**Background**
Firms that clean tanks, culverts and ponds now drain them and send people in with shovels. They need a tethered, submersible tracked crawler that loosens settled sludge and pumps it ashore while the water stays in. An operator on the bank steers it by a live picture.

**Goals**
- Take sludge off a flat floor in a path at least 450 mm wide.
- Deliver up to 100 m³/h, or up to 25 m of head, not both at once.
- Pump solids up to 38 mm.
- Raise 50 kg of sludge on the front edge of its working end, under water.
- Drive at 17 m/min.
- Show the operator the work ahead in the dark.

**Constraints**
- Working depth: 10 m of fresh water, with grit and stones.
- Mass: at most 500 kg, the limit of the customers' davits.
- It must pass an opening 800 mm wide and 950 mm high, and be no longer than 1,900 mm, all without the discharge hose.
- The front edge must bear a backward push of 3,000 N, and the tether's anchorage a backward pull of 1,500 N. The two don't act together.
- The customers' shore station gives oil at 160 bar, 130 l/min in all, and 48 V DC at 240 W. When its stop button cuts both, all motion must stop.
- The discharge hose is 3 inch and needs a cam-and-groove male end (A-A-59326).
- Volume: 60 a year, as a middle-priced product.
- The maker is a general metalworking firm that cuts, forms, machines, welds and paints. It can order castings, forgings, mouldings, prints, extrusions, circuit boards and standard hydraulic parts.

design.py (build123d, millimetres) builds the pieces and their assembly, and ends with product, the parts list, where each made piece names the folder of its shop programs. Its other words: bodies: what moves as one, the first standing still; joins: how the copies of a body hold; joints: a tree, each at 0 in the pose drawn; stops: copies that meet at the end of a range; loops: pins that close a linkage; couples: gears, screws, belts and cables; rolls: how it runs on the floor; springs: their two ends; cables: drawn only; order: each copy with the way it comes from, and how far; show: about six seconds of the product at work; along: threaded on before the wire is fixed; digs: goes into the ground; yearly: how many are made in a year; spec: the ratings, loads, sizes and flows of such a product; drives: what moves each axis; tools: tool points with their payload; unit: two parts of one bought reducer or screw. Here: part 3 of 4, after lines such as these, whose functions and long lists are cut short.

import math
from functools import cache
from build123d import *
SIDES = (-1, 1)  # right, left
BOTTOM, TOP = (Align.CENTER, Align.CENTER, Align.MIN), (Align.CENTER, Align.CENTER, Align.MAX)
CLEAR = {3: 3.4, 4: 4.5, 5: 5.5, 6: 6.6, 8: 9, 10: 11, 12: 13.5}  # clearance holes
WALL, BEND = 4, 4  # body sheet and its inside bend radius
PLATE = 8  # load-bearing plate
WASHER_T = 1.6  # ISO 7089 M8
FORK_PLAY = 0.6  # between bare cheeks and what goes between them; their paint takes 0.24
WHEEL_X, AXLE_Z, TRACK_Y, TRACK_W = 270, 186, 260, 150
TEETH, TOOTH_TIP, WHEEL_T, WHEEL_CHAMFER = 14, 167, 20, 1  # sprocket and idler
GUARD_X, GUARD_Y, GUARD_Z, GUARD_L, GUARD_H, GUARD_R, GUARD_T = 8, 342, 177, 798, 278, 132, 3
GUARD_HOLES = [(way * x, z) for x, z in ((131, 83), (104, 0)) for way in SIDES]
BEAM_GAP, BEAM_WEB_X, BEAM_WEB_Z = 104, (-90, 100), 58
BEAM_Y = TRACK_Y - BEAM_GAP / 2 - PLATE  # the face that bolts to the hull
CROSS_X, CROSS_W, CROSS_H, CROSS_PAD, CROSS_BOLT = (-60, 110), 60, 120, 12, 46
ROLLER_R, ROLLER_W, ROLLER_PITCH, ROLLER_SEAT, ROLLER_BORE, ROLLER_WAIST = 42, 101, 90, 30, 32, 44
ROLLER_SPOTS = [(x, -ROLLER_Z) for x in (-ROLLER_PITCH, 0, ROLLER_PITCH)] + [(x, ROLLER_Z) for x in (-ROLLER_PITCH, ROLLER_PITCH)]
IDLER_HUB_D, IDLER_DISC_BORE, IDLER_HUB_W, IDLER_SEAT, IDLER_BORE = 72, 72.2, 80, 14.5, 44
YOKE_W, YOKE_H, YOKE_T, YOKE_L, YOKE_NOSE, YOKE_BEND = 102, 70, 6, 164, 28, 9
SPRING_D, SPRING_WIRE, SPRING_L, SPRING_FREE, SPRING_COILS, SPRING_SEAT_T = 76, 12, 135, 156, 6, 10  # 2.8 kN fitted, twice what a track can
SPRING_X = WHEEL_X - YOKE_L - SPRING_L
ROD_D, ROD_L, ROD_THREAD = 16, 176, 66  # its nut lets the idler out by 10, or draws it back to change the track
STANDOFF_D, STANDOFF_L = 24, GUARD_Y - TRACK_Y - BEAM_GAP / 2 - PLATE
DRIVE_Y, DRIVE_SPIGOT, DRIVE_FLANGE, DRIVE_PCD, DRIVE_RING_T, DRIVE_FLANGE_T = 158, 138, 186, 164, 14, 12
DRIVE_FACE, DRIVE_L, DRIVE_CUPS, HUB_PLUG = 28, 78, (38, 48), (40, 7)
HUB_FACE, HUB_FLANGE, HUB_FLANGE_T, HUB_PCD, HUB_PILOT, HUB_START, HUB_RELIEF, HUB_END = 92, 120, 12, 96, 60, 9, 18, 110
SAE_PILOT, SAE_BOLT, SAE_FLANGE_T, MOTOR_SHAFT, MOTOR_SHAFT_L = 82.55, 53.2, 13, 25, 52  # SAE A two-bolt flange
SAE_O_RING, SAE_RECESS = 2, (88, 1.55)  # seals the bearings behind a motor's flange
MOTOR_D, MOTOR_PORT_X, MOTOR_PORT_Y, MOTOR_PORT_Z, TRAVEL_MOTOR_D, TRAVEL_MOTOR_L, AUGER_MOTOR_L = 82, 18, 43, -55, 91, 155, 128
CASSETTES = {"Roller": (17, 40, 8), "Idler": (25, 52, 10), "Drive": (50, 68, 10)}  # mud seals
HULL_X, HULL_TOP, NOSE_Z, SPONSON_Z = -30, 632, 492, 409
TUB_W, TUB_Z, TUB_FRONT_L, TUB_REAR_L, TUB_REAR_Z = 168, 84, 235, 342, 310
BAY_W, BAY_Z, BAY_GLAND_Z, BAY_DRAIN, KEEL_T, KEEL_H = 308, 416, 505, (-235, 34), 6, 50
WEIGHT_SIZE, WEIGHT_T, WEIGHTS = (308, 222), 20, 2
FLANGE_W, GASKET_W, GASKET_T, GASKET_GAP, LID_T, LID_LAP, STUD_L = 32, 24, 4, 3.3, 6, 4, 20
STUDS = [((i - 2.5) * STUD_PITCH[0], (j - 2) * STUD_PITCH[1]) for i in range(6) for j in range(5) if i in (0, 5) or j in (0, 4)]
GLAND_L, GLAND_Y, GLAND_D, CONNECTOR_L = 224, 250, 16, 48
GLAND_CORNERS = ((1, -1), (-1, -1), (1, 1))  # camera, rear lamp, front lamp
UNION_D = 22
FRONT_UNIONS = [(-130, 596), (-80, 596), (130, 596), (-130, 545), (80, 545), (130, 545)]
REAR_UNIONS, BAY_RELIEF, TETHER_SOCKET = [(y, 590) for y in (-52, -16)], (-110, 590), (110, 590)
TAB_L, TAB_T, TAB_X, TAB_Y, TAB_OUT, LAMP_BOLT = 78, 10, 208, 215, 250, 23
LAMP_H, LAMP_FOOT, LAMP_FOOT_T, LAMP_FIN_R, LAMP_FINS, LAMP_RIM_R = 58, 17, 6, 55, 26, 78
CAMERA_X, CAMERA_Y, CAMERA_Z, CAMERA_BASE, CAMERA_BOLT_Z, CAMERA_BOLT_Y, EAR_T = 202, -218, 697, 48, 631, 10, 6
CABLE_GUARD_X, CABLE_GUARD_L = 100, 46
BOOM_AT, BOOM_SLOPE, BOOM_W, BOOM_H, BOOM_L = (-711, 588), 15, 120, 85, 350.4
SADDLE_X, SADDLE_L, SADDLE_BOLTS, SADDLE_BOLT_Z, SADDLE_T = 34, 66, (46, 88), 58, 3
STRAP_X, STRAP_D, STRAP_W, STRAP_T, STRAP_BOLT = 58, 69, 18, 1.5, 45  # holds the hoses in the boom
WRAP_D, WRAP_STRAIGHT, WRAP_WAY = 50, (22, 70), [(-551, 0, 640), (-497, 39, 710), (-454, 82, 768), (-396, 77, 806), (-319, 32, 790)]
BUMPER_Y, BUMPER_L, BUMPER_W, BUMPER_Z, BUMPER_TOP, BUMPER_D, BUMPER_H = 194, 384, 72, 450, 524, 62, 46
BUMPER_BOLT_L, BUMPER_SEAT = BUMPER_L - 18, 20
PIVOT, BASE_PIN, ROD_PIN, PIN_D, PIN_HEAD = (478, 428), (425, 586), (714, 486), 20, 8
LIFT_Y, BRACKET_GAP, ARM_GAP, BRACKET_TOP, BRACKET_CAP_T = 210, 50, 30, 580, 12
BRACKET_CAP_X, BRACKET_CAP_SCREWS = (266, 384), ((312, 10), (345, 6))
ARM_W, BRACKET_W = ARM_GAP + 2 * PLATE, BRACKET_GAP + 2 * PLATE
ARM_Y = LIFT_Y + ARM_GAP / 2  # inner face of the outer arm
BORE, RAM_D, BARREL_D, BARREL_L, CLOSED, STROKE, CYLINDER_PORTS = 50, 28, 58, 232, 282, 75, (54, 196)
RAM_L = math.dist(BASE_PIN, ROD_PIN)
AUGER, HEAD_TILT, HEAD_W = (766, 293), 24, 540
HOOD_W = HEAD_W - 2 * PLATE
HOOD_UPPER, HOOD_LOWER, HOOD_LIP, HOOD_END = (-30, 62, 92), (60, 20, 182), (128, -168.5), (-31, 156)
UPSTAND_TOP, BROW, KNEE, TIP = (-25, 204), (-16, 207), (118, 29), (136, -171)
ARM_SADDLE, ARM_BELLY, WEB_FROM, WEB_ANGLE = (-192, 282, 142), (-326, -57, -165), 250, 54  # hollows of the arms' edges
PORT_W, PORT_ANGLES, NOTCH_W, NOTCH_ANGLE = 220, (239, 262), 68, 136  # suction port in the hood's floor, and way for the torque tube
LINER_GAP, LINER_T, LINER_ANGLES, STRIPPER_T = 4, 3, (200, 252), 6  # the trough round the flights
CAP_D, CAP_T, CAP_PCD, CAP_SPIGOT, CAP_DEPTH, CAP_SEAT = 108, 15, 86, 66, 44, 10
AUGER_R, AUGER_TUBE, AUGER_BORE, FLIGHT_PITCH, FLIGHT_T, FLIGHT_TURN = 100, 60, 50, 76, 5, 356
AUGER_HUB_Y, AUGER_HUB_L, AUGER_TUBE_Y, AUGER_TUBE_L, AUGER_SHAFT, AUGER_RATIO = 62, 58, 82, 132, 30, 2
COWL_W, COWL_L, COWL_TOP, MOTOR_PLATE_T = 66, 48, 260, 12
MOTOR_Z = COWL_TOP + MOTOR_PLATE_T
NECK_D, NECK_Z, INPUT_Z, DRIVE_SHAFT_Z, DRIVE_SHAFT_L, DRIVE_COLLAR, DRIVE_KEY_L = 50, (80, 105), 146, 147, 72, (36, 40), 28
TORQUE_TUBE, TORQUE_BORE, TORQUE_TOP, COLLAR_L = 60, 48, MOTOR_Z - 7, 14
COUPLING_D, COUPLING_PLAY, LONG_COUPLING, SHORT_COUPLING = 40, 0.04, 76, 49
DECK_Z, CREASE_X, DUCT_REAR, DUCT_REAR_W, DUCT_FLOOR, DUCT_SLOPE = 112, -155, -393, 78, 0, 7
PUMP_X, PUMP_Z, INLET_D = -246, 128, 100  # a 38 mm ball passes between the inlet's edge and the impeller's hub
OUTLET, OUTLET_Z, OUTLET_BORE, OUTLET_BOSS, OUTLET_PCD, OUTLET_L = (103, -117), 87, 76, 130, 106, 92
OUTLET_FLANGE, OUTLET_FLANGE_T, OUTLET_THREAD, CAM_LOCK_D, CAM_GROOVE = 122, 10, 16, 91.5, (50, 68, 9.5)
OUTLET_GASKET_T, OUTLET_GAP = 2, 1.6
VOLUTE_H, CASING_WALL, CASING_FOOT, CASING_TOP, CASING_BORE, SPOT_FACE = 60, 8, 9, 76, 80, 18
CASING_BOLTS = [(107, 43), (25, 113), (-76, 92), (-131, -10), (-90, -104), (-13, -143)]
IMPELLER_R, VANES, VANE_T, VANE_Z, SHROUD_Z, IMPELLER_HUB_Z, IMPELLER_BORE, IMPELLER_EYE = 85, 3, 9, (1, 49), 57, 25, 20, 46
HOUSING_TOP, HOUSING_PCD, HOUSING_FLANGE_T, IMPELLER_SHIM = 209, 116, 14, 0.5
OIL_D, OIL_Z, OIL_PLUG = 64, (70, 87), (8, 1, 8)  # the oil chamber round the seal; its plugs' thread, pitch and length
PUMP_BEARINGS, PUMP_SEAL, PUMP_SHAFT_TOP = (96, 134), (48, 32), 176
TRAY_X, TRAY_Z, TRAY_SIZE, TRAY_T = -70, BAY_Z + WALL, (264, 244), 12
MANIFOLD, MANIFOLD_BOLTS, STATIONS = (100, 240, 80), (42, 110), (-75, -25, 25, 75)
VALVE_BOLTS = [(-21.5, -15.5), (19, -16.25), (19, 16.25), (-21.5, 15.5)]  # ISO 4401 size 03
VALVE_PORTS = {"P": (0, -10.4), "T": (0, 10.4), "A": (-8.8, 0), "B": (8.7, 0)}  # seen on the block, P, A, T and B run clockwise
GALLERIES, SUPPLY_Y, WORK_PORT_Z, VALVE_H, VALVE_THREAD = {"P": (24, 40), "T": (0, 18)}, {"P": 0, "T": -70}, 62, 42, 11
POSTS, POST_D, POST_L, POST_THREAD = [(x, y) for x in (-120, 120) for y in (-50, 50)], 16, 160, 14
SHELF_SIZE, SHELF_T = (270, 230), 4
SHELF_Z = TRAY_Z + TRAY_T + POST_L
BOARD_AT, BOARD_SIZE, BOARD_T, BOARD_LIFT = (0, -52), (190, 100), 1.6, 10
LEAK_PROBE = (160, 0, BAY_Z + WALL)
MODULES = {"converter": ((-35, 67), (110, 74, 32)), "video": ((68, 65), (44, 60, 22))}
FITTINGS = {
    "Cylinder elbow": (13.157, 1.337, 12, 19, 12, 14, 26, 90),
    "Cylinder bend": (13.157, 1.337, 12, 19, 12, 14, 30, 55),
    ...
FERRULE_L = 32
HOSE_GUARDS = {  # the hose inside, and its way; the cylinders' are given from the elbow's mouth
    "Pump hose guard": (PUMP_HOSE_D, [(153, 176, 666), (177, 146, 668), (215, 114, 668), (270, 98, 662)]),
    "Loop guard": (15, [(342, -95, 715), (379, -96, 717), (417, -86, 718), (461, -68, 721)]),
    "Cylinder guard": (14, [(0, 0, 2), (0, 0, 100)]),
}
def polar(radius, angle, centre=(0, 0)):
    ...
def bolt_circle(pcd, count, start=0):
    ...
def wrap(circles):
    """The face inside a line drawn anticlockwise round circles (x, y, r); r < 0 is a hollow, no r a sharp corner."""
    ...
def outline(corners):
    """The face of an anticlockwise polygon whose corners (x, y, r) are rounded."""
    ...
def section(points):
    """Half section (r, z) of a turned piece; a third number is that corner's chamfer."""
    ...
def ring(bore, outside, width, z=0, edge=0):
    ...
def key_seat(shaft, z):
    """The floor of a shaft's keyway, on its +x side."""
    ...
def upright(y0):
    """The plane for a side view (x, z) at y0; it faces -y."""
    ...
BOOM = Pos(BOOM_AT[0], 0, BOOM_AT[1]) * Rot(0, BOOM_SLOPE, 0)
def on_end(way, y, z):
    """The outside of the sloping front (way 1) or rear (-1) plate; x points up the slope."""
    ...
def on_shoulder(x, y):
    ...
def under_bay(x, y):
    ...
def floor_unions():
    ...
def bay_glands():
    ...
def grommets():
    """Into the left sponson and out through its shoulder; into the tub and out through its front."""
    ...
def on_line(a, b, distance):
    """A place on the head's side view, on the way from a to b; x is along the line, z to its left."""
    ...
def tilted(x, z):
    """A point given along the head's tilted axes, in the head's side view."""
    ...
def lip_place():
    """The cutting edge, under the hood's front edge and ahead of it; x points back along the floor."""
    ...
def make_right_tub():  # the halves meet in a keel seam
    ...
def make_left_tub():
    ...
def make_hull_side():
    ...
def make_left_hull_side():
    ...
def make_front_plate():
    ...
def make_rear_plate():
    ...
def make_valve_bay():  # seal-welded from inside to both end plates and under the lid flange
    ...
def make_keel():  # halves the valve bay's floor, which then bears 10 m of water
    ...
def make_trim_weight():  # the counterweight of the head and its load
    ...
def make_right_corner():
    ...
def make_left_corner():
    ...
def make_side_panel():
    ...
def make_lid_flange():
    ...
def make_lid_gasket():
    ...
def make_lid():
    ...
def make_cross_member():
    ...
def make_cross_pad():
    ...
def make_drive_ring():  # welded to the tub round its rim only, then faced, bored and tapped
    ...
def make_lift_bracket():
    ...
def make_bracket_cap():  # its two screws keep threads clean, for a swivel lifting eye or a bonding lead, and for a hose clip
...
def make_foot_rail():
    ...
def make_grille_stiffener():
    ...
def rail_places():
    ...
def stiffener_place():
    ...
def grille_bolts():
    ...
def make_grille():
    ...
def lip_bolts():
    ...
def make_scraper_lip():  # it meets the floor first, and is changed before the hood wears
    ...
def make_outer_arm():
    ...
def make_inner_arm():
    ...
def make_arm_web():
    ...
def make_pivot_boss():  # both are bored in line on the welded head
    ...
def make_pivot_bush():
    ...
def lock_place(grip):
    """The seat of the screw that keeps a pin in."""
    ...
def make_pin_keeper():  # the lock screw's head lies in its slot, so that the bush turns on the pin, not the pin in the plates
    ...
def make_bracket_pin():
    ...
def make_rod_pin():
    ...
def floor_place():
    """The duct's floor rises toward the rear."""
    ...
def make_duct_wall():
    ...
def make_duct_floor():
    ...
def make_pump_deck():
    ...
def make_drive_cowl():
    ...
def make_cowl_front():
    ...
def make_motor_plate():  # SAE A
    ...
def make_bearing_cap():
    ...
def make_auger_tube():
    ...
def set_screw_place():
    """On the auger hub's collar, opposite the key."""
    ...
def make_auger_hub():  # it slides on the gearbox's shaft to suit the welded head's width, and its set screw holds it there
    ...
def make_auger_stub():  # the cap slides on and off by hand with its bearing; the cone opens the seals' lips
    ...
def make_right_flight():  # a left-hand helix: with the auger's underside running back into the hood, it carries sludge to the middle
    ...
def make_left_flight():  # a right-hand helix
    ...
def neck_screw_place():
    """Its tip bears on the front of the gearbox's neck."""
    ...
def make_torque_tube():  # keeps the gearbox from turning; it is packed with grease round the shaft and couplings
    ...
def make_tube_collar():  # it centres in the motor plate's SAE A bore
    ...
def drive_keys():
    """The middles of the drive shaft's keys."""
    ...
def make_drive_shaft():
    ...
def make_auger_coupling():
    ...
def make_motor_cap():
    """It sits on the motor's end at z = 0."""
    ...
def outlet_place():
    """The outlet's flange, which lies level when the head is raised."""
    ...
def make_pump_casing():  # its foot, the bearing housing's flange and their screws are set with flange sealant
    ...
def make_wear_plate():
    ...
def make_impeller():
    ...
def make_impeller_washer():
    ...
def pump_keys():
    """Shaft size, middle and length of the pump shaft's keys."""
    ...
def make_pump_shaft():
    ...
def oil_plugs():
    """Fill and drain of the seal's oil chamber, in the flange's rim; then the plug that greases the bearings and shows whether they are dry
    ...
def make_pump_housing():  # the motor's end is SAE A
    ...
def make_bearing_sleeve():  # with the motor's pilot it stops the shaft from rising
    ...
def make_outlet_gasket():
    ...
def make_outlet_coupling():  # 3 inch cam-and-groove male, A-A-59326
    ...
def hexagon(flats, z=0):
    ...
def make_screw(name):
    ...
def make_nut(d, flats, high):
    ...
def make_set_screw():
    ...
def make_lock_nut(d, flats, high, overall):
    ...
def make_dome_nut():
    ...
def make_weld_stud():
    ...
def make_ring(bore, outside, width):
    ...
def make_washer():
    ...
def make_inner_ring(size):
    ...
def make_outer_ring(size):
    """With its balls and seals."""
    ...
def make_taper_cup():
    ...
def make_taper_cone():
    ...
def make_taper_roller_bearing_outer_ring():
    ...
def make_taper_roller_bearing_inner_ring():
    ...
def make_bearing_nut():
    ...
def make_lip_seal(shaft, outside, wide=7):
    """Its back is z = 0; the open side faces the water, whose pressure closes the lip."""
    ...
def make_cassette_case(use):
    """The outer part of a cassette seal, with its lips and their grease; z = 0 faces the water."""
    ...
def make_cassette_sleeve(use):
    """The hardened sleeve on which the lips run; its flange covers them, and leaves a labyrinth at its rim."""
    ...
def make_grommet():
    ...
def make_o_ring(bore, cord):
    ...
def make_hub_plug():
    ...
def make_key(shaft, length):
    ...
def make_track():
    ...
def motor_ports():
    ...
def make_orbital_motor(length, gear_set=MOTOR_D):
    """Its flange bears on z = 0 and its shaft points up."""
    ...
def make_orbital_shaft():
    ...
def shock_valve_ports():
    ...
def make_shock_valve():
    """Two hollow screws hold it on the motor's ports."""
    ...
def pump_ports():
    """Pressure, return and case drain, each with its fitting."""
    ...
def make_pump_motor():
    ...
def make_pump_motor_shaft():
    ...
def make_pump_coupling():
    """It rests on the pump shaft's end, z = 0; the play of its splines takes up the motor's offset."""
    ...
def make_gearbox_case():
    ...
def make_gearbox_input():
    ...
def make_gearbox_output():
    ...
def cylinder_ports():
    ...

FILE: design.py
def make_barrel():
    """The base pin lies along y at the origin, and the rod points to +x."""
    r = BARREL_D / 2
    with BuildPart() as barrel:
        revolve(section([(0, 35), (r, 35, 4), (r, 44), (r - 0.8, 45), (r, 46), (r, BARREL_L - 16), (r - 0.8, BARREL_L - 15), (r, BARREL_L - 14), (r, BARREL_L - 10, 1),
                         (r - 5, BARREL_L - 10), (r - 5, BARREL_L, 1), (0, BARREL_L)]).rotate(Axis.Y, 90), Axis.X)
        with Locations(upright(0)):
            Cylinder(21, BRACKET_GAP - 2)
        Box(37, 36, 32, align=(Align.MIN, Align.CENTER, Align.CENTER))
        with Locations(*cylinder_ports()):
            Cone(14, 11.5, 22, align=TOP)
            Hole(FITTINGS["Cylinder elbow"][0] / 2, 13)
            Hole(3, 22)
        revolve(section([(0, 50), (BORE / 2, 50), (BORE / 2, BARREL_L - 32), (RAM_D / 2 + 0.04, BARREL_L - 32), (RAM_D / 2 + 0.04, BARREL_L), (0, BARREL_L)]).rotate(Axis.Y, 90), Axis.X, mode=Mode.SUBTRACT)
        with Locations(upright(0)):
            Hole(PIN_D / 2 + 0.03)
    return barrel.part


def make_ram():
    """Drawn closed."""
    piston = BARREL_L - 32 - STROKE
    with BuildPart() as ram:
        revolve(section([(0, 50), (12, 50), (12, piston - 40), (BORE / 2 - 0.04, piston - 40), (BORE / 2 - 0.04, piston), (RAM_D / 2, piston),
                         (RAM_D / 2, CLOSED - 24, 2), (11, CLOSED - 24), (11, CLOSED - 14), (0, CLOSED - 14)]).rotate(Axis.Y, 90), Axis.X)
        with Locations(upright(0) * Pos(CLOSED, 0)):
            Cylinder(20, ARM_GAP - 1)
            Hole(PIN_D / 2 + 0.03)
    return ram.part


def fitting_mouth(name):
    """Where the hose leaves a fitting, along z."""
    _, _, _, _, pipe, _, rise, angle = FITTINGS[name]
    return Pos(1.4 * pipe, 0, rise) * Rot(0, angle, 0) * Pos(-1.4 * pipe, 0, FERRULE_L + 4)


def make_fitting(name):
    """Its hexagon seats on z = 0, and it bends toward +x."""
    thread, _, long, flats, pipe, hose, rise, angle = FITTINGS[name]
    with BuildPart() as fitting:
        revolve(ring(pipe - 5, thread, long, -long), Axis.Z)
        revolve(ring(pipe - 5, pipe, rise), Axis.Z)
        extrude([hexagon(flats) - Face(Wire.make_circle(pipe / 2 - 1))], 7)
        extrude([hexagon(flats - 2, 8.5) - Pos(0, 0, 8.5) * Face(Wire.make_circle(pipe / 2 - 1))], 11)
        if angle:
            bend = Pos(0, 0, rise) * Face(Wire.make_circle(pipe / 2), [Wire.make_circle(pipe / 2 - 2.5)])
            add(Solid.revolve(bend, angle, Axis((1.4 * pipe, 0, rise), (0, 1, 0))))
        with Locations(fitting_mouth(name)):
            add(Solid.revolve(section([(pipe / 2 - 2.5, -FERRULE_L - 4), (pipe / 2, -FERRULE_L - 4), (pipe / 2, -FERRULE_L), (hose / 2 + 2.5, -FERRULE_L, 2),
                                       (hose / 2 + 2.5, 0, 0.5), (hose / 2 + 0.2, 0), (hose / 2 + 0.2, -24), (pipe / 2 - 2.5, -24)]), 360, Axis.Z))
    return fitting.part


def make_work_port_tee():
    with BuildPart() as tee:
        add([make_fitting("Work port end"), make_fitting("Work port branch")])
    return tee.part


def make_port_plug(d, collar, key, long=8, high=3):
    with BuildPart() as plug:
        revolve(section([(0, -long), (d / 2, -long, 0.5), (d / 2, 0), (collar / 2, 0), (collar / 2, high, 0.5), (0, high)]), Axis.Z)
        extrude(hexagon(key, high), -5, mode=Mode.SUBTRACT)
    return plug.part


def make_oil_plug():
    size, _, long = OIL_PLUG
    with BuildPart() as plug:
        revolve(section([(0, -long), (size / 2, -long, 0.5), (size / 2, 0), (0, 0)]), Axis.Z)
        extrude(hexagon(4), -4, mode=Mode.SUBTRACT)
    return plug.part


def make_bay_relief():
    """It opens outward only; pulling its cap vents the bay before the lid is undone."""
    with BuildPart() as valve:
        extrude(hexagon(27), 8)
        revolve(section([(0, 4), (8, 4), (8, -14), (UNION_D / 2, -14), (UNION_D / 2, 14), (14, 14), (14, 22, 2), (0, 22)]), Axis.Z)
    return valve.part


def make_gland():
    with BuildPart() as gland:
        extrude(hexagon(20), 5)
        extrude(hexagon(20, 8), 9)
        revolve(section([(0, -10), (GLAND_D / 2, -10), (GLAND_D / 2, 17), (9, 17), (7, 21), (0, 21)]), Axis.Z)
        Hole(4.6)
    return gland.part


def make_tether_connector():
    """The bulkhead socket with the tether's plug locked on."""
    with BuildPart() as connector:
        extrude(hexagon(20), 7)
        revolve(section([(0, -10), (GLAND_D / 2, -10), (GLAND_D / 2, 12), (11, 12, 1), (11, 34, 1), (8, 34), (6, CONNECTOR_L), (0, CONNECTOR_L)]), Axis.Z)
    return connector.part


def make_valve():
    with BuildPart() as valve:
        Box(70, 46, VALVE_H, align=BOTTOM)
        with Locations(Pos(0, 0, 23) * Rot(0, 90, 0)):
            Cylinder(20, 190)
            Cylinder(13, 208)
        with Locations((-58, 0, 40), (58, 0, 40)):
            Box(28, 28, 32, align=BOTTOM)  # coil plugs, EN 175301-803
        with Locations(*VALVE_BOLTS):
            Hole(CLEAR[5] / 2)
            with Locations((0, 0, VALVE_H)):
                Cylinder(4.6, 10, align=BOTTOM, mode=Mode.SUBTRACT)
        with Locations(*VALVE_PORTS.values()):
            Hole(3.25, 18)
    return valve.part

def make_module(name):
    size = MODULES[name][1]
    with BuildPart() as module:
        Box(*size, align=BOTTOM)
        with Locations((0, 0, size[2])):
            with GridLocations(8, 0, int(size[0] / 8) - 1, 1):
                Box(4, size[1], 5, align=TOP, mode=Mode.SUBTRACT)
        Box(24, size[1] + 22, 2, align=BOTTOM)
        with Locations(*[(0, way * (size[1] / 2 + 6)) for way in SIDES]):
            Hole(CLEAR[4] / 2)
    return module.part


def make_board_standoff():
    with BuildPart() as standoff:
        extrude(hexagon(5.5), BOARD_LIFT)
        Cylinder(1.5, 6, align=TOP)
        with Locations((0, 0, BOARD_LIFT)):
            Hole(1.5, 6)
    return standoff.part


def make_leak_probe():
    with BuildPart() as probe:
        Box(40, 22, 4, align=BOTTOM)
        revolve(section([(0, 4), (3, 4), (3, 5), (10, 5, 1), (10, 21, 1), (3, 21), (3, 30), (0, 30)]), Axis.Z)
    return probe.part


def make_lamp():
    """It shines along z; its foot is on -y."""
    with BuildPart() as lamp:
        revolve(section([(0, 0), (LAMP_FIN_R - 3, 0, 2), (LAMP_FIN_R - 3, 5), (47, 5), (47, 48), (60, 48, 2), (60, 56), (LAMP_RIM_R, 56, 2), (LAMP_RIM_R, 65, 2), (66, 65),
                         (64, 78, 3), (52, 80), (42, 94), (28, 100), (26, 100), (26, 96), (0, 96)]), Axis.Z)
        with BuildSketch(Plane.XY.offset(5)):
            with PolarLocations(LAMP_FIN_R - 5, LAMP_FINS):
                Rectangle(10, 4.5)
        extrude(amount=43)
        with Locations((0, -LAMP_H, 0)):
            Box(30, 12, 20, align=(Align.CENTER, Align.MIN, Align.MIN))
        extrude(Plane((0, -LAMP_H, 0), x_dir=(1, 0, 0), z_dir=(0, 1, 0)) * outline([(-15, 0), (15, 0), (15, 31, 12), (-15, 31, 12)]), LAMP_FOOT_T)
        extrude(wrap([(-13, 46), (13, 46), (0, 64, 7)]), 5)
        with BuildSketch():
            SlotOverall(50, 22, rotation=90)
        extrude(amount=3, mode=Mode.SUBTRACT)
        with Locations((0, 62), *bolt_circle(142, 6)):
            Hole(3)
        with Locations(*bolt_circle(84, 4, 45), *lifted(bolt_circle(132, 6, 30), 56), *lifted(bolt_circle(114, 8, 22.5), 80)):
            Hole(1.75, 3)  # the sockets of its covers' screws
        with Locations(Pos(0, -LAMP_H, -LAMP_FOOT) * Rot(90, 0, 0)):
            Hole(CLEAR[10] / 2, LAMP_FOOT_T + 1)
    return lamp.part


def make_lamp_lens():
    with BuildPart() as lens:
        revolve(section([(0, 96), (26, 96), (26, 104, 3), (0, 104)]), Axis.Z)
    return lens.part


def make_camera_base():
    """About the tilt axis, which lies along y."""
    bolt_z = CAMERA_BOLT_Z - CAMERA_Z
    with BuildPart() as base:
        with Locations((0, 0, -43)):
            Box(CAMERA_BASE, 36, 42, align=TOP)
            Box(30, 62, 4, align=TOP)
        for y in (-26, 31):
            extrude(upright(y) * wrap([(-15, -43), (15, -43), (0, 0, 11)]), 5)
        with Locations(upright(0)):
            Cylinder(5, 54)
        with Locations(*[Plane((way * CAMERA_BASE / 2, y * CAMERA_BOLT_Y, bolt_z), z_dir=(way, 0, 0)) for way in SIDES for y in SIDES]):
            Hole(3, 12)
    return base.part


def make_reflector():
    with BuildPart() as reflector:
        with Locations((0, -18, -66)):
            Box(26, 3, 28, align=(Align.CENTER, Align.MAX, Align.CENTER))
    return reflector.part


def make_camera_head():
    with BuildPart() as head:
        revolve(section([(0, -56), (9, -56), (9, -46), (16, -46, 2), (16, -36), (23, -34), (23, 22), (20, 22), (20, 54, 1.5), (16, 54), (16, 52), (0, 52)]).rotate(Axis.Y, 90), Axis.X)
        with Locations((-4, 0, 2)):
            Box(44, 51, 46)
        with Locations((-16, 0, 25), (2, -15, 25), (10, 12, 25)):
            Box(14, 16, 7, align=BOTTOM)
        with Locations(Pos(34, 20, 22) * Rot(0, 90, 0)):
            Cylinder(12, 34)  # wiper drive
        with Locations(upright(0)):
            Hole(5.04)
    return head.part


def make_camera_window():
    with BuildPart() as window:
        with Locations(Pos(53, 0, 0) * Rot(0, 90, 0)):
            Cylinder(16, 2)
    return window.part


@cache
def wrap_spine():
    """The strap presses the bundle down on the pump's two hoses; then it arches up to the hull, leaning to the left."""
    edges = [Edge.make_line(*[(BOOM * Pos(x, 0, WALL + STRAP_D - WRAP_D / 2)).position for x in WRAP_STRAIGHT])]
    for point in WRAP_WAY:
        edges.append(Edge.make_tangent_arc(edges[-1] @ 1, edges[-1] % 1, point))
    return Wire(edges)


def along(spine, t):
    """A plane across a hose, a share t along it."""
    way = spine % t
    return Plane(spine @ t, x_dir=Vector(0, 1, 0) - way * way.Y, z_dir=way)


def spiral_wrap(spine, d, bore, pitch):
    turns = round(spine.length / pitch)
    rims = [(along(spine, (k + step) / turns), size) for k in range(turns) for step, size in ((0, bore + 0.3 * (d - bore)), (0.2, d), (0.8, d))]
    with BuildPart() as sleeve:
        add(Solid.make_loft([Wire.make_circle(size / 2, plane) for plane, size in rims], ruled=True))
        add(Solid.make_loft([Wire.make_circle(bore / 2, plane) for plane, _ in rims], ruled=True), mode=Mode.SUBTRACT)
    return sleeve.part


def make_hose_wrap():
    return spiral_wrap(wrap_spine(), WRAP_D, WRAP_D - 7, 24)


def guard_spine(name):
    return Edge.make_spline([Vector(point) for point in HOSE_GUARDS[name][1]])


def make_hose_guard(name):
    hose = HOSE_GUARDS[name][0]
    return spiral_wrap(guard_spine(name), hose + 3, hose, 14)


def make_cable_tie():
    r = WRAP_D / 2
    with BuildPart() as tie:
        revolve(ring(WRAP_D + 0.8, WRAP_D + 4.4, 8, -4), Axis.Z)
        with Locations((0, r + 1)):
            Box(12, 10, 12, align=(Align.CENTER, Align.MIN, Align.CENTER))
            Box(2, 34, 8, align=(Align.CENTER, Align.MIN, Align.CENTER))
    return tie.part


def make_hose_strap():
    r, t, foot = STRAP_D / 2, STRAP_T, STRAP_BOLT + 7
    with BuildPart() as strap:
        with BuildSketch(Plane.YZ):
            add(wrap([(-r - t, 0), (r + t, 0), (0, r, r + t)]))
            Rectangle(2 * foot, t, align=(Align.CENTER, Align.MIN))
            add(wrap([(-r, 0), (r, 0), (0, r, r)]), mode=Mode.SUBTRACT)
        extrude(amount=STRAP_W / 2, both=True)
        with Locations(*[(0, way * STRAP_BOLT) for way in SIDES]):
            Hole(CLEAR[6] / 2)
    return strap.part


# Where everything goes


def across(side, x, y, z):
    """A place y out from the middle; its z points outward and its y up."""
    return Location(Plane((x, side * y, z), x_dir=(-side, 0, 0), z_dir=(0, side, 0)))


def side_view(y, t=PLATE, at=(0, 0), sides=SIDES):
    """Places for a plate drawn in side view, whose inner face is y out from the middle."""
    return [Location(upright(side * y + t * (side > 0))) * Pos(*at) for side in sides]


def each(places, *steps):
    """Every place, followed by each of the steps."""
    return [place * (step if isinstance(step, Location) else Pos(*step)) for place in places for step in steps]


def lifted(spots, z):
    return [(*spot, z) for spot in spots]


FLIP, HALF_TURN = Rot(180, 0, 0), Rot(0, 0, 180)
HULL = Pos(HULL_X, 0, 0)
HEAD = Pos(AUGER[0], 0, AUGER[1])
TILTED = HEAD * Rot(0, -HEAD_TILT, 0)
PUMP = TILTED * Pos(PUMP_X, 0, PUMP_Z)
LID = HULL * Pos(0, 0, HULL_TOP + PLATE)
TRAY = Pos(TRAY_X, 0, TRAY_Z)
BLOCK = TRAY * Pos(0, 0, TRAY_T)
SHELF = Pos(TRAY_X, 0, SHELF_Z + SHELF_T)
CAMERA = Pos(CAMERA_X, CAMERA_Y, CAMERA_Z)
AUGER_MOTOR = TILTED * Pos(0, 0, MOTOR_Z) * FLIP * HALF_TURN
PUMP_MOTOR = PUMP * Pos(0, 0, HOUSING_TOP) * FLIP

HULL_ENDS = [HULL, HULL * HALF_TURN]
TABS = [HULL * Pos(way * TAB_X, side * TAB_Y, HULL_TOP - TAB_T / 2) * Rot(0, 0, 90 - 90 * side) * Rot(0, 90 - 90 * way * side, 0) * Pos(0, 0, -TAB_T / 2)
        for way, side in ((-1, -1), (1, 1), (-1, 1))]
LAMPS = [HULL * Location(Plane((way * (TAB_X + LAMP_BOLT + LAMP_FOOT), way * TAB_Y, HULL_TOP + LAMP_H), x_dir=(0, way, 0), z_dir=(way, 0, 0))) for way in SIDES]
BUMPERS = [HULL * Pos(0, side * BUMPER_Y, BUMPER_Z) * HALF_TURN for side in SIDES]
GLANDS = each([HULL], *[on_shoulder(way * GLAND_L, side * GLAND_Y) for way, side in GLAND_CORNERS], *bay_glands())
PLUGS = each([HULL], on_shoulder(-GLAND_L, GLAND_Y), under_bay(*BAY_DRAIN))  # a spare gland hole, and the bay's drain
SOCKET, RELIEF, GROMMETS = HULL * on_end(-1, *TETHER_SOCKET), HULL * on_end(-1, *BAY_RELIEF), each([HULL], *grommets())
UNIONS = [HULL * on_end(1, y, z) for y, z in FRONT_UNIONS] + [HULL * on_end(-1, y, z) for y, z in REAR_UNIONS] + each([HULL], *floor_unions())
UNION_KINDS = ["Bent union"] * 2 + ["Straight union"] * 4 + ["Tether union"] * 2 + ["Straight union"] * 4
VALVES = each([BLOCK], *[(0, y, MANIFOLD[2]) for y in STATIONS])
WORK_PORTS = [BLOCK * Location(Plane((way * MANIFOLD[0] / 2, y, WORK_PORT_Z), x_dir=(0, 0, -1), z_dir=(way, 0, 0))) for y in STATIONS for way in SIDES]
GALLERY_ENDS = [BLOCK * across(side, x, MANIFOLD[1] / 2, z) for side in SIDES for x, z in GALLERIES.values()]
SUPPLY_PORTS = [BLOCK * Pos(-MANIFOLD[0] / 2, SUPPLY_Y[port], z) * Rot(0, -90, 0) for port, (_, z) in GALLERIES.items()]

BEAMS = [Pos(0, side * TRACK_Y, AXLE_Z) for side in SIDES]
ROLLERS = [across(side, x, TRACK_Y, AXLE_Z + z) for side in SIDES for x, z in ROLLER_SPOTS]
IDLERS = [across(side, WHEEL_X, TRACK_Y, AXLE_Z) for side in SIDES]
YOKES = each(BEAMS, Pos(WHEEL_X - YOKE_L, 0, 0) * Rot(0, 90, 0))
DRIVES = [across(side, -WHEEL_X, DRIVE_Y, AXLE_Z) for side in SIDES]
GUARDS = [across(side, GUARD_X, GUARD_Y, GUARD_Z) for side in SIDES]
TRAVEL_PORTS = each(DRIVES, *motor_ports())

RAM_ANGLE = math.degrees(math.atan2(BASE_PIN[1] - ROD_PIN[1], ROD_PIN[0] - BASE_PIN[0]))
BARRELS = [Pos(BASE_PIN[0], side * LIFT_Y, BASE_PIN[1]) * Rot(0, RAM_ANGLE, 0) for side in SIDES]
BASE_PORTS = [barrel * cylinder_ports()[0] * Rot(0, 0, turn) for barrel, turn in zip(BARRELS, (180, -55))]
ROD_PORTS = [barrel * cylinder_ports()[1] * Rot(0, 0, turn) for barrel, turn in zip(BARRELS, (168, 200))]  # the right one leaves room for the discharge hose
BOSSES = [across(side, PIVOT[0], LIFT_Y, PIVOT[1]) for side in SIDES]
BRACKET_PINS = [across(side, x, LIFT_Y + BRACKET_W / 2, z) for x, z in (PIVOT, BASE_PIN) for side in SIDES]
ROD_PINS = [across(side, ROD_PIN[0], LIFT_Y + ARM_W / 2, ROD_PIN[1]) for side in SIDES]
CAPS = [across(side, AUGER[0], HEAD_W / 2, AUGER[1]) for side in SIDES]
AUGERS = [Location(Plane((AUGER[0], 0, AUGER[1]), x_dir=(1, 0, 0), z_dir=(0, side, 0))) for side in SIDES]
FLIGHTS = [(0, 0, AUGER_HUB_Y + 1 + k * FLIGHT_PITCH) for k in range(2)]
AUGER_PORTS = each([AUGER_MOTOR], *[port * Rot(0, 0, turn) for port, turn in zip(shock_valve_ports(), (-65, -25))])
PUMP_PORTS = each([PUMP_MOTOR], *[port * Rot(0, 0, turn) for (_, port), turn in zip(pump_ports(), (-15, 10, 0))])
OUTLET_AT = PUMP * outlet_place() * Pos(0, 0, OUTLET_GAP)


def pairs(places, z):
    """Two places on each, at z and mirrored to -z."""
    return each(places, Pos(0, 0, z), FLIP * Pos(0, 0, z))


# Screws: standard and places. All are A4-70; those without a lock nut go in with medium-strength thread locker.
SCREWS = {
    "Beam screw": ("ISO4762 M12x20", [across(side, x, BEAM_Y + PLATE, AXLE_Z + z) for side in SIDES for x, z in beam_bolts()]),
    "Roller screw": ("ISO4762 M10x25", pairs(ROLLERS, BEAM_GAP / 2 + PLATE)),
    "Idler screw": ("ISO4762 M12x35", pairs(IDLERS, YOKE_W / 2 + PLATE)),
    "Drive screw": ("ISO4762 M10x25", each(DRIVES, *lifted(bolt_circle(DRIVE_PCD, 6), DRIVE_FACE + DRIVE_FLANGE_T))),
    "Sprocket screw": ("ISO4762 M10x30", each(DRIVES, *lifted(bolt_circle(HUB_PCD, 6), HUB_FACE + WHEEL_T))),
    "Travel motor screw": ("ISO4762 M12x30", each(DRIVES, *[Pos(0, way * SAE_BOLT, -SAE_FLANGE_T) * FLIP for way in SIDES])),
    "Guard screw": ("ISO7380 M10x20", each(GUARDS, *lifted(GUARD_HOLES, GUARD_T))),
    "Manifold screw": ("ISO4762 M8x90", each([BLOCK], *lifted(corners_of(MANIFOLD_BOLTS), MANIFOLD[2]))),
    "Valve screw": ("ISO4762 M5x50", each(VALVES, *lifted(VALVE_BOLTS, VALVE_H))),
    "Plate screw": ("ISO4762 M6x16", each([SHELF], *POSTS)),
    "Board screw": ("ISO4762 M3x6", each([SHELF], *lifted(board_bolts(), BOARD_LIFT + BOARD_T))),
    "Module screw": ("ISO4762 M4x6", each([SHELF], *[(*spot, 2) for name in MODULES for spot in module_bolts(name)])),
    "Lamp screw": ("ISO7380 M10x16", each(LAMPS, Pos(0, LAMP_FOOT_T - LAMP_H, -LAMP_FOOT) * Rot(-90, 0, 0))),
    "Tab screw": ("ISO7380 M10x12", [HULL * Pos(-TAB_X - LAMP_BOLT, TAB_Y, HULL_TOP)]),
    "Camera screw": ("ISO7380 M6x16", [Location(Plane((CAMERA_X + way * ((CAMERA_BASE + FORK_PLAY) / 2 + EAR_T), CAMERA_Y + y * CAMERA_BOLT_Y, CAMERA_BOLT_Z), z_dir=(way, 0, 0)))
                                       for way in SIDES for y in SIDES]),
    "Saddle screw": ("ISO7380 M8x18", [BOOM * across(side, x, BOOM_W / 2 + FORK_PLAY + SADDLE_T, SADDLE_BOLT_Z) for side in SIDES for x in SADDLE_BOLTS]),
    "Strap screw": ("ISO7380 M6x14", each([BOOM], *[Pos(STRAP_X, way * STRAP_BOLT) * FLIP for way in SIDES])),
    "Bumper screw": ("ISO4762 M10x40", each(BUMPERS, Pos(BUMPER_BOLT_L, 0, -BUMPER_SEAT - 2) * FLIP)),
    "Earth screw": ("ISO7380 M10x12", [Pos(BRACKET_CAP_SCREWS[0][0], side * LIFT_Y, BRACKET_TOP + BRACKET_CAP_T / 2) for side in SIDES]),
    "Clip screw": ("ISO7380 M6x10", [Pos(BRACKET_CAP_SCREWS[1][0], side * LIFT_Y, BRACKET_TOP + BRACKET_CAP_T / 2) for side in SIDES]),
    "Lock screw": ("ISO4762 M6x10", each(BRACKET_PINS, lock_place(BRACKET_W)) + each(ROD_PINS, lock_place(ARM_W))),
    "Grille screw": ("ISO7380 M8x12", each([HEAD], *grille_bolts())),
    "Lip screw": ("ISO7380 M8x12", each([HEAD], *lip_bolts())),
    "Cap screw": ("ISO7380 M8x25", each(CAPS, *lifted(bolt_circle(CAP_PCD, 4, 45), CAP_T + WASHER_T))),
    "Neck screw": ("ISO4762 M5x8", [TILTED * neck_screw_place()]),
    "Auger motor screw": ("ISO4762 M12x25", each([TILTED], *[(0, way * SAE_BOLT, MOTOR_Z + SAE_FLANGE_T) for way in SIDES])),
    "Motor cap screw": ("ISO7380 M8x16", each([TILTED], (0, 0, MOTOR_Z + AUGER_MOTOR_L + 3 + WASHER_T))),
    "Casing screw": ("ISO4762 M8x25", each([PUMP], *lifted(CASING_BOLTS, CASING_FOOT))),
    "Housing screw": ("ISO4762 M8x30", each([PUMP], *lifted(bolt_circle(HOUSING_PCD, 4, 45), CASING_TOP + HOUSING_FLANGE_T))),
    "Pump motor screw": ("ISO4762 M10x30", each([PUMP], *[(way * SAE_BOLT, 0, HOUSING_TOP + SAE_FLANGE_T) for way in SIDES])),
    "Outlet screw": ("ISO4762 M8x25", each([OUTLET_AT], *lifted(bolt_circle(OUTLET_PCD, 4, 45), OUTLET_FLANGE_T))),
    "Impeller screw": ("ISO4762 M8x20", [PUMP * Pos(0, 0, IMPELLER_HUB_Z - 4) * FLIP]),
}


def copies(piece, places):
    return [place * piece for place in places]


def screws(name):
    standard, places = SCREWS[name]
    return copies(make_screw(standard), places)


def cups():
    return each(DRIVES, Pos(0, 0, DRIVE_CUPS[0]) * FLIP, (0, 0, DRIVE_CUPS[1]))


if __name__ == "__main__":
    cap_bearings = each(CAPS, Pos(0, 0, -CAP_SEAT) * FLIP)
    thrust_bearing, pump_bearing = each([PUMP], *[(0, 0, z) for z in PUMP_BEARINGS])
    roller_seals, idler_seals, drive_seals = pairs(ROLLERS, ROLLER_W / 2), pairs(IDLERS, IDLER_HUB_W / 2), each(DRIVES, (0, 0, DRIVE_L))
    assembly = Compound(children=[
        HULL * make_right_tub(),  # Right tub-1
        HULL * make_left_tub(),  # Left tub-1
        HULL * make_hull_side(),  # Hull side-1
        HULL * make_left_hull_side(),  # Left hull side-1
        HULL * make_front_plate(),  # Front plate-1
        HULL * make_rear_plate(),  # Rear plate-1
        HULL * make_valve_bay(),  # Valve bay-1
        HULL * upright(KEEL_T / 2).location * make_keel(),  # Keel-1
        *copies(make_trim_weight(), [HULL * Location(Plane.YZ.offset(k * WEIGHT_T - TUB_REAR_L)) * Pos(0, TUB_Z) for k in range(WEIGHTS)]),  # Trim weight
        *copies(make_right_corner(), HULL_ENDS),  # Right corner
        *copies(make_left_corner(), HULL_ENDS),  # Left corner
        *copies(make_side_panel(), HULL_ENDS),  # Side panel
        LID * Pos(0, 0, -PLATE) * make_lid_flange(),  # Lid flange-1
        LID * Pos(0, 0, (GASKET_GAP - GASKET_T) / 2) * make_lid_gasket(),  # Lid gasket-1
        LID * Pos(0, 0, GASKET_GAP) * make_lid(),  # Lid-1
        *copies(make_weld_stud(), each([LID], *STUDS)),  # Lid stud
        *copies(make_washer(), each([LID], *lifted(STUDS, GASKET_GAP + LID_T))),  # Lid washer
        *copies(make_dome_nut(), each([LID], *lifted(STUDS, GASKET_GAP + LID_T + WASHER_T))),  # Dome nut
        *copies(make_cross_member(), [across(1, x, 0, AXLE_Z) for x in CROSS_X]),  # Cross member
        *copies(make_cross_pad(), [across(side, x, BEAM_Y - CROSS_PAD, AXLE_Z) for side in SIDES for x in CROSS_X]),  # Cross pad
        *copies(make_drive_ring(), each(DRIVES, (0, 0, DRIVE_FACE - DRIVE_RING_T))),  # Drive ring
        *copies(make_lift_bracket(), side_view(LIFT_Y - BRACKET_W / 2) + side_view(LIFT_Y + BRACKET_GAP / 2)),  # Lift bracket
        *copies(make_bracket_cap(), [Pos(0, side * LIFT_Y, BRACKET_TOP) for side in SIDES]),  # Bracket cap
        *screws("Earth screw"),  # Earth screw
        *screws("Clip screw"),  # Clip screw
        *copies(make_lamp_tab(), TABS),  # Lamp tab
        *copies(make_lamp(), LAMPS),  # Lamp
        *copies(make_lamp_lens(), LAMPS),  # Lamp lens
        *screws("Lamp screw"),  # Lamp screw
        *screws("Tab screw"),  # Tab screw
        *copies(make_camera_ear(), [Location(Plane.YZ.offset(CAMERA_X + x)) for x in (-(CAMERA_BASE + FORK_PLAY) / 2 - EAR_T, (CAMERA_BASE + FORK_PLAY) / 2)]),  # Camera ear
        Pos(CABLE_GUARD_X, 0, 0) * make_cable_guard(),  # Cable guard-1
        CAMERA * make_camera_base(),  # Camera base-1
        CAMERA * make_reflector(),  # Reflector-1
        CAMERA * make_camera_head(),  # Camera head-1
        CAMERA * make_camera_window(),  # Camera window-1
        *screws("Camera screw"),  # Camera screw
        *copies(make_gland(), GLANDS),  # Cable gland
        SOCKET * make_tether_connector(),  # Tether connector-1
        *copies(make_port_plug(GLAND_D, 20, 8), PLUGS),  # Blanking plug
        *copies(make_nut(GLAND_D, 20, 3), each([*GLANDS, SOCKET, *PLUGS], Pos(0, 0, -WALL) * FLIP)),  # Gland nut
        *copies(make_fitting("Bent union"), UNIONS[:2]),  # Bent union
        *copies(make_fitting("Straight union"), UNIONS[2:6] + UNIONS[8:]),  # Straight union
        *copies(make_fitting("Tether union"), UNIONS[6:8]),  # Tether union
        RELIEF * make_bay_relief(),  # Bay relief-1
        *copies(make_grommet(), GROMMETS),  # Grommet
        *copies(make_nut(UNION_D, 27, 7), each([*UNIONS, RELIEF], Pos(0, 0, -WALL) * FLIP)),  # Union nut
        BOOM * make_tail_boom(),  # Tail boom-1
        BOOM * Pos(SADDLE_X, 0, BOOM_H + 2 * SADDLE_T) * FLIP * make_boom_saddle(),  # Boom saddle-1
        BOOM * Pos(SADDLE_X + 16, 0, BOOM_H + 2 * SADDLE_T) * HALF_TURN * make_saddle_flare(),  # Saddle flare-1
        *screws("Saddle screw"),  # Saddle screw
        *copies(make_lock_nut(8, 13, 6.8, 9.2), each(SCREWS["Saddle screw"][1], FLIP * Pos(0, 0, SADDLE_T + FORK_PLAY + WALL))),  # Saddle nut
        make_hose_wrap(),  # Hose wrap-1
        Location(along(wrap_spine(), 0.976)) * make_cable_tie(),  # Cable tie-1
        make_hose_guard("Pump hose guard"),  # Pump hose guard-1
        make_hose_guard("Loop guard"),  # Loop guard-1
        *copies(make_hose_guard("Cylinder guard"), each(ROD_PORTS, fitting_mouth("Cylinder elbow"))),  # Cylinder guard
        BOOM * Pos(STRAP_X, 0, WALL) * make_hose_strap(),  # Hose strap-1
        *screws("Strap screw"),  # Strap screw
        *copies(make_lock_nut(6, 10, 5.2, 7), each(SCREWS["Strap screw"][1], FLIP * Pos(0, 0, WALL + STRAP_T))),  # Strap nut
        *copies(make_bumper_bracket(), BUMPERS),  # Bumper bracket
        *copies(make_bumper(), each(BUMPERS, Pos(BUMPER_BOLT_L, 0, 0) * FLIP)),  # Bumper
        *copies(make_ring(10.5, 20, 2), each(BUMPERS, (BUMPER_BOLT_L, 0, -BUMPER_SEAT - 2))),  # Bumper washer
        *screws("Bumper screw"),  # Bumper screw
        *copies(make_lock_nut(10, 16, 8.4, 11.4), each(BUMPERS, (BUMPER_BOLT_L, 0, WALL))),  # Bumper nut
        TRAY * make_valve_tray(),  # Valve tray-1
        BLOCK * make_manifold(),  # Manifold-1
        *screws("Manifold screw"),  # Manifold screw
        *copies(make_valve(), VALVES),  # Valve
        *screws("Valve screw"),  # Valve screw
        *copies(make_fitting("Work port end"), WORK_PORTS[:2] + WORK_PORTS[4:]),  # Work port end
        *copies(make_work_port_tee(), WORK_PORTS[2:4]),  # Work port tee
        *copies(make_fitting("Supply hose end"), SUPPLY_PORTS),  # Supply hose end
        *copies(make_port_plug(18, 23, 8, 12, 4), GALLERY_ENDS),  # Gallery plug
        *copies(make_port_plug(8, 12, 4), [BLOCK * Location(Plane(m, z_dir=(1, 0, 0))) for m, _, _, _, t in manifold_drillings() if t and t[0] == 8]),  # Port plug
        *copies(make_shelf_post(), each([BLOCK], *POSTS)),  # Shelf post
        SHELF * Pos(0, 0, -SHELF_T) * make_electrical_plate(),  # Electrical plate-1
        *screws("Plate screw"),  # Plate screw
        *copies(make_board_standoff(), each([SHELF], *board_bolts())),  # Board standoff
        SHELF * Pos(*BOARD_AT, BOARD_LIFT) * make_driver_board(),  # Driver board-1
        *screws("Board screw"),  # Board screw
        SHELF * Pos(*MODULES["converter"][0]) * make_module("converter"),  # Converter-1
        SHELF * Pos(*MODULES["video"][0]) * make_module("video"),  # Video transmitter-1
        *screws("Module screw"),  # Module screw
        Pos(LEAK_PROBE) * make_leak_probe(),  # Leak probe-1
        *copies(make_inner_beam_plate(), side_view(BEAM_Y, at=(0, AXLE_Z))),  # Inner beam plate
        *copies(make_outer_beam_plate(), side_view(TRACK_Y + BEAM_GAP / 2, at=(0, AXLE_Z))),  # Outer beam plate
        *copies(make_beam_web(), each(BEAMS, (BEAM_WEB_X[0], 0, BEAM_WEB_Z), (BEAM_WEB_X[0], 0, -BEAM_WEB_Z - WALL))),  # Beam web
        *copies(make_spring_seat(), each(BEAMS, Location(Plane.YZ.offset(SPRING_X - SPRING_SEAT_T)))),  # Spring seat
        *copies(make_guard_standoff(), each(GUARDS, *lifted(GUARD_HOLES, -STANDOFF_L))),  # Guard standoff
        *screws("Beam screw"),  # Beam screw
        *copies(make_track_guard(), GUARDS),  # Track guard
        *screws("Guard screw"),  # Guard screw
        *copies(make_roller(), ROLLERS),  # Roller
        *copies(make_roller_axle(), ROLLERS),  # Roller axle
        *copies(make_inner_ring("6203"), pairs(ROLLERS, ROLLER_SEAT)),  # Roller bearing inner
        *copies(make_outer_ring("6203"), pairs(ROLLERS, ROLLER_SEAT)),  # Roller bearing outer
        *copies(make_cassette_case("Roller"), roller_seals),  # Roller seal
        *copies(make_cassette_sleeve("Roller"), roller_seals),  # Roller seal sleeve
        *screws("Roller screw"),  # Roller screw
        *copies(make_idler_disc(), IDLERS),  # Idler disc
        *copies(make_idler_hub(), IDLERS),  # Idler hub
        *copies(make_idler_axle(), IDLERS),  # Idler axle
        *copies(make_inner_ring("6205"), pairs(IDLERS, IDLER_SEAT)),  # Idler bearing inner
        *copies(make_outer_ring("6205"), pairs(IDLERS, IDLER_SEAT)),  # Idler bearing outer
        *copies(make_cassette_case("Idler"), idler_seals),  # Idler seal
        *copies(make_cassette_sleeve("Idler"), idler_seals),  # Idler seal sleeve
        *copies(make_idler_yoke(), YOKES),  # Idler yoke
        *copies(make_slide_block(), pairs(IDLERS, YOKE_W / 2)),  # Slide block
        *screws("Idler screw"),  # Idler screw
        *copies(make_tension_rod(), each(YOKES, FLIP)),  # Tension rod
        *copies(make_recoil_spring(), each(YOKES, FLIP)),  # Recoil spring
        *copies(make_lock_nut(ROD_D, 24, 14.8, 19.6), each(YOKES, FLIP * Pos(0, 0, SPRING_L + SPRING_SEAT_T))),  # Tension nut
        *copies(make_drive_housing(), DRIVES),  # Drive housing
        *copies(make_o_ring(SAE_PILOT, SAE_O_RING), each(DRIVES, (0, 0, SAE_RECESS[1] / 2))),  # Drive O-ring
        *copies(make_taper_cup(), cups()),  # Taper bearing cup
        *copies(make_taper_cone(), cups()),  # Taper bearing cone
        *copies(make_cassette_case("Drive"), drive_seals),  # Drive seal
        *copies(make_cassette_sleeve("Drive"), drive_seals),  # Drive seal sleeve
        *copies(make_sprocket_hub(), DRIVES),  # Sprocket hub
        *copies(make_bearing_nut(), each(DRIVES, (0, 0, HUB_START + 1))),  # Bearing nut
        *copies(make_hub_plug(), each(DRIVES, (0, 0, HUB_END - HUB_PLUG[1]))),  # Hub plug
        *copies(make_sprocket(), each(DRIVES, Pos(0, 0, HUB_FACE + WHEEL_T) * Rot(0, 180, 0))),  # Sprocket
        *copies(make_orbital_motor(TRAVEL_MOTOR_L, TRAVEL_MOTOR_D), DRIVES),  # Travel motor
        *copies(make_orbital_shaft(), DRIVES),  # Travel motor shaft
        *copies(make_fitting("Motor hose end"), TRAVEL_PORTS),  # Motor hose end
        *screws("Travel motor screw"),  # Travel motor screw
        *screws("Drive screw"),  # Drive screw
        *screws("Sprocket screw"),  # Sprocket screw
        *copies(make_track(), BEAMS),  # Track
        *copies(make_barrel(), BARRELS),  # Cylinder barrel

        *copies(make_ram(), each(BARRELS, (RAM_L - CLOSED, 0, 0))),  # Cylinder rod
        *copies(make_fitting("Cylinder bend"), BASE_PORTS[:1]),  # Cylinder bend
        BASE_PORTS[1] * make_fitting("Long elbow"),  # Long elbow-1
        *copies(make_fitting("Cylinder elbow"), ROD_PORTS),  # Cylinder elbow
        *copies(make_bracket_pin(), BRACKET_PINS),  # Bracket pin
        *copies(make_rod_pin(), ROD_PINS),  # Rod pin
        *copies(make_pin_keeper(), each(BRACKET_PINS, (0, 0, -BRACKET_W)) + each(ROD_PINS, (0, 0, -ARM_W))),  # Pin keeper
        *screws("Lock screw"),  # Lock screw
        *copies(make_end_plate(), side_view(HOOD_W / 2, at=AUGER)),  # End plate
        HEAD * make_hood(),  # Hood-1
        HEAD * on_line(UPSTAND_TOP, HOOD_END, 0) * make_hood_upstand(),  # Hood upstand-1
        HEAD * make_trough_liner(),  # Trough liner-1
        HEAD * on_line((0, 0), polar(1, LINER_ANGLES[1]), AUGER_R + LINER_GAP) * make_stripper_bar(),  # Stripper bar-1
        HEAD * make_throat_floor(),  # Throat floor-1
        *copies(make_throat_cheek(), side_view(PORT_W / 2, WALL, AUGER)),  # Throat cheek
        HEAD * rail_places()[0] * make_grille_rail(),  # Grille rail-1
        HEAD * rail_places()[1] * make_foot_rail(),  # Foot rail-1
        HEAD * stiffener_place() * make_grille_stiffener(),  # Grille stiffener-1
        HEAD * make_grille(),  # Grille-1
        *screws("Grille screw"),  # Grille screw
        HEAD * lip_place() * make_scraper_lip(),  # Scraper lip-1
        *screws("Lip screw"),  # Lip screw
        *copies(make_outer_arm(), side_view(ARM_Y, at=AUGER)),  # Outer arm
        *copies(make_inner_arm(), side_view(LIFT_Y - ARM_W / 2, at=AUGER)),  # Inner arm
        *copies(make_arm_web(), [HEAD * Location(upright(side * LIFT_Y)) * Pos(*ARM_SADDLE[:2]) * Rot(0, 0, WEB_FROM) for side in SIDES]),  # Arm web
        *copies(make_pivot_boss(), BOSSES),  # Pivot boss
        *copies(make_pivot_bush(), pairs(BOSSES, ARM_W / 2)),  # Pivot bush
        TILTED * make_duct_wall(),  # Duct wall-1
        TILTED * floor_place() * make_duct_floor(),  # Duct floor-1
        TILTED * Pos(0, 0, DECK_Z) * make_pump_deck(),  # Pump deck-1
        HEAD * make_drive_cowl(),  # Drive cowl-1
        HEAD * on_line(tilted(COWL_L, COWL_TOP), UPSTAND_TOP, 1) * make_cowl_front(),  # Cowl front-1
        TILTED * Pos(0, 0, COWL_TOP) * make_motor_plate(),  # Motor plate-1
        *copies(make_bearing_cap(), CAPS),  # Bearing cap
        *copies(make_inner_ring("6006"), cap_bearings),  # Auger bearing inner
        *copies(make_outer_ring("6006"), cap_bearings),  # Auger bearing outer
        *copies(make_lip_seal(36, 55), each(CAPS, *[Pos(0, 0, z - CAP_DEPTH) * FLIP for z in (17, 8)])),  # Auger seal
        *copies(make_washer(), each(SCREWS["Cap screw"][1], (0, 0, -WASHER_T))),  # Cap washer
        *screws("Cap screw"),  # Cap screw
        *copies(make_auger_tube(), each(AUGERS, (0, 0, AUGER_TUBE_Y))),  # Auger tube
        *copies(make_auger_hub(), each(AUGERS, (0, 0, AUGER_HUB_Y))),  # Auger hub
        *copies(make_auger_stub(), each(AUGERS, (0, 0, AUGER_TUBE_Y + AUGER_TUBE_L))),  # Auger stub
        *copies(make_set_screw(), each(AUGERS, Pos(0, 0, AUGER_HUB_Y) * set_screw_place() * Pos(0, 0, 12 - (AUGER_TUBE - AUGER_SHAFT) / 2))),  # Set screw
        *copies(make_right_flight(), each(AUGERS[:1], *FLIGHTS)),  # Right flight
        *copies(make_left_flight(), each(AUGERS[1:], *FLIGHTS)),  # Left flight
        TILTED * make_gearbox_case(),  # Gearbox case-1
        TILTED * make_gearbox_input(),  # Gearbox input-1
        AUGERS[1] * make_gearbox_output(),  # Gearbox output-1
        TILTED * make_torque_tube(),  # Torque tube-1
        *screws("Neck screw"),  # Neck screw
        TILTED * Pos(0, 0, TORQUE_TOP - COLLAR_L) * make_tube_collar(),  # Tube collar-1
        TILTED * Pos(0, 0, DRIVE_SHAFT_Z) * make_drive_shaft(),  # Drive shaft-1
        *copies(make_key(MOTOR_SHAFT, DRIVE_KEY_L), [TILTED * Location(key_seat(MOTOR_SHAFT, DRIVE_SHAFT_Z + z)) for z in drive_keys()]),  # Drive key
        *copies(make_auger_coupling(), [TILTED * Pos(0, 0, DRIVE_SHAFT_Z + z + way * (LONG_COUPLING / 2 + 0.5)) for way, z in zip(SIDES, DRIVE_COLLAR)]),  # Auger coupling
        AUGER_MOTOR * make_orbital_motor(AUGER_MOTOR_L),  # Auger motor-1
        AUGER_MOTOR * HALF_TURN * make_orbital_shaft(),  # Auger motor shaft-1
        *screws("Auger motor screw"),  # Auger motor screw
        TILTED * Pos(0, 0, MOTOR_Z + AUGER_MOTOR_L) * make_motor_cap(),  # Motor cap-1
        TILTED * Pos(0, 0, MOTOR_Z + AUGER_MOTOR_L + 3) * make_washer(),  # Motor cap washer-1
        *screws("Motor cap screw"),  # Motor cap screw
        AUGER_MOTOR * make_shock_valve(),  # Shock valve-1
        *copies(make_fitting("Motor elbow"), AUGER_PORTS),  # Motor elbow
        *copies(make_fitting("Pump elbow"), PUMP_PORTS[:2]),  # Pump elbow
        PUMP_PORTS[2] * make_fitting("Drain elbow"),  # Drain elbow-1
        PUMP * Pos(0, 0, -PLATE) * make_wear_plate(),  # Wear plate-1
        PUMP * make_pump_casing(),  # Pump casing-1
        *screws("Casing screw"),  # Casing screw
        OUTLET_AT * Pos(0, 0, -(OUTLET_GAP + OUTLET_GASKET_T) / 2) * make_outlet_gasket(),  # Outlet gasket-1
        OUTLET_AT * make_outlet_coupling(),  # Outlet coupling-1
        *screws("Outlet screw"),  # Outlet screw
        PUMP * make_pump_housing(),  # Pump housing-1
        *screws("Housing screw"),  # Housing screw
        PUMP * Pos(0, 0, VOLUTE_H) * make_ring(36.1, *PUMP_SEAL),  # Seal seat-1
        PUMP * Pos(0, 0, VOLUTE_H) * make_ring(MOTOR_SHAFT, 36, PUMP_SEAL[1]),  # Seal sleeve-1
        thrust_bearing * make_taper_roller_bearing_inner_ring(),  # Thrust bearing inner-1
        thrust_bearing * make_taper_roller_bearing_outer_ring(),  # Thrust bearing outer-1
        pump_bearing * make_inner_ring("6305"),  # Pump bearing inner-1
        pump_bearing * make_outer_ring("6305"),  # Pump bearing outer-1
        *copies(make_oil_plug(), each([PUMP], *oil_plugs())),  # Oil plug
        PUMP * make_bearing_sleeve(),  # Bearing sleeve-1
        PUMP * make_pump_shaft(),  # Pump shaft-1
        PUMP * key_seat(*pump_keys()[0][:2]).location * make_key(*pump_keys()[0][::2]),  # Impeller key-1
        PUMP * key_seat(*pump_keys()[1][:2]).location * make_key(*pump_keys()[1][::2]),  # Pump key-1
        PUMP * make_impeller(),  # Impeller-1
        PUMP * Pos(0, 0, SHROUD_Z) * make_ring(IMPELLER_BORE, 28, IMPELLER_SHIM),  # Impeller shim-1
        PUMP * Pos(0, 0, IMPELLER_HUB_Z) * FLIP * make_impeller_washer(),  # Impeller washer-1
        *screws("Impeller screw"),  # Impeller screw
        PUMP * Pos(0, 0, PUMP_SHAFT_TOP) * make_pump_coupling(),  # Pump coupling-1
        PUMP_MOTOR * Pos(0, 0, SAE_RECESS[1] / 2) * make_o_ring(SAE_PILOT, SAE_O_RING),  # Pump O-ring-1
        PUMP_MOTOR * make_pump_motor(),  # Pump motor-1
        PUMP_MOTOR * make_pump_motor_shaft(),  # Pump motor shaft-1
        *screws("Pump motor screw"),  # Pump motor screw
    ])


# The product

BLUE, BLACK, YELLOW = "#0a68c4 paint", "black paint", "#a89410 paint"
S235, S355, C45, STAINLESS = "mild steel S235", "structural steel S355", "steel C45", "stainless steel 304"


def made(material, finish, *names):
    return {name: {"folder": name.lower().replace(" ", "_"), "material": material, "finish": finish} for name in names}


def bought(what, material, finish, **parts):
    """A bought unit; each part is given by its grams, or by its grams and threads."""
    entries = {}
    for name, data in parts.items():
        grams, *threads = data if isinstance(data, tuple) else (data,)
        entries[name.replace("_", " ")] = {"bought": what, "material": material, "finish": finish, "grams": grams, **({"threads": threads} if threads else {})}
    return entries


def spot(place, *offset):
    return [round(v, 3) for v in (place * Pos(*offset)).position]


def axis(place, sense=1):
    return [round(sense * v, 6) + 0 for v in Plane(place).z_dir]


def thread(d, pitch, length, place=Pos(), male=False):
    """A thread that runs down from a place."""
    return {"male": male, "d": d, "pitch": pitch, "from": spot(place), "to": spot(place, 0, 0, -length)}


def motor_threads(length):
    return (*[thread(*FITTINGS["Motor elbow"][:2], 16, port) for port in motor_ports()], thread(8, 1.25, 16, Pos(0, 0, -length) * FLIP))


def fitting(name, what, grams):
    return bought(f"{what}, 250 bar, crimped on its hose", "stainless steel 316", "stainless steel", **{name: (grams, thread(*FITTINGS[name][:3], male=True))})


def ball_bearing(use, size):
    return {f"{use} bearing {part}": {"bought": f"BEARING {size}"} for part in ("inner", "outer")}


def cassette(use, case, sleeve):
    what = "cassette rotary shaft seal for mud, {} x {} x {}, three greased nbr lips on a hardened stainless sleeve, 2 bar".format(*CASSETTES[use])
    return {**bought(what, "rubber NBR", "black rubber", **{f"{use} seal": case}), **bought(what, "stainless steel 420", "stainless steel", **{f"{use} seal sleeve": sleeve})}


PIECES = {
    **made(S235, BLUE, "Trim weight", "Hull side", "Left hull side", "Right corner", "Left corner", "Lid flange", "Lid", "Cross member", "Bracket cap", "Lamp tab",
           "Camera ear", "Cable guard", "Tail boom", "Boom saddle", "Saddle flare", "Bumper bracket", "Valve tray", "Shelf post", "Hood upstand",
           "Grille rail", "Grille stiffener", "Arm web", "Drive cowl", "Cowl front"),
    **made(S355, BLUE, "Right tub", "Left tub", "Front plate", "Rear plate", "Valve bay", "Keel", "Track guard", "Hood", "Trough liner", "Stripper bar", "Throat floor", "Throat cheek", "Foot rail",
           "Cross pad", "Drive ring", "Lift bracket", "Pin keeper", "End plate", "Grille", "Outer arm", "Inner arm", "Pivot boss", "Duct wall", "Duct floor", "Pump deck", "Motor plate", "Bearing cap", "Torque tube", "Tube collar"),
    **made(S235, "#3c4044 paint", "Side panel"),
    **made(S235, BLACK, "Beam web"),
    **made(S355, BLACK, "Inner beam plate", "Outer beam plate", "Spring seat", "Guard standoff", "Idler disc", "Idler hub", "Slide block", "Tension rod", "Drive housing",
           "Idler yoke", "Auger tube", "Auger hub", "Right flight", "Left flight"),
    **made(STAINLESS, "stainless steel", "Roller axle", "Idler axle", "Auger stub", "Outlet coupling", "Pump shaft", "Impeller washer"),
    **made("stainless steel 420", "stainless steel", "Bracket pin", "Rod pin", "Drive shaft", "Auger coupling"),  # bar as sold, quenched and tempered to 800 MPa
    **made(C45, BLACK, "Roller", "Sprocket"),
    **made(C45, "blackened steel", "Bearing sleeve"),
    **made("alloy steel 42CrMo4", "nickel-plated steel", "Sprocket hub"),
    **made("spring steel", BLACK, "Recoil spring"),
    **made("wear steel 450 HB", BLUE, "Scraper lip"),
    **made("wear steel 450 HB", YELLOW, "Wear plate"),
    **made("alloy steel 42CrMo4", YELLOW, "Pump casing", "Impeller"),  # cast, then hardened against the sand
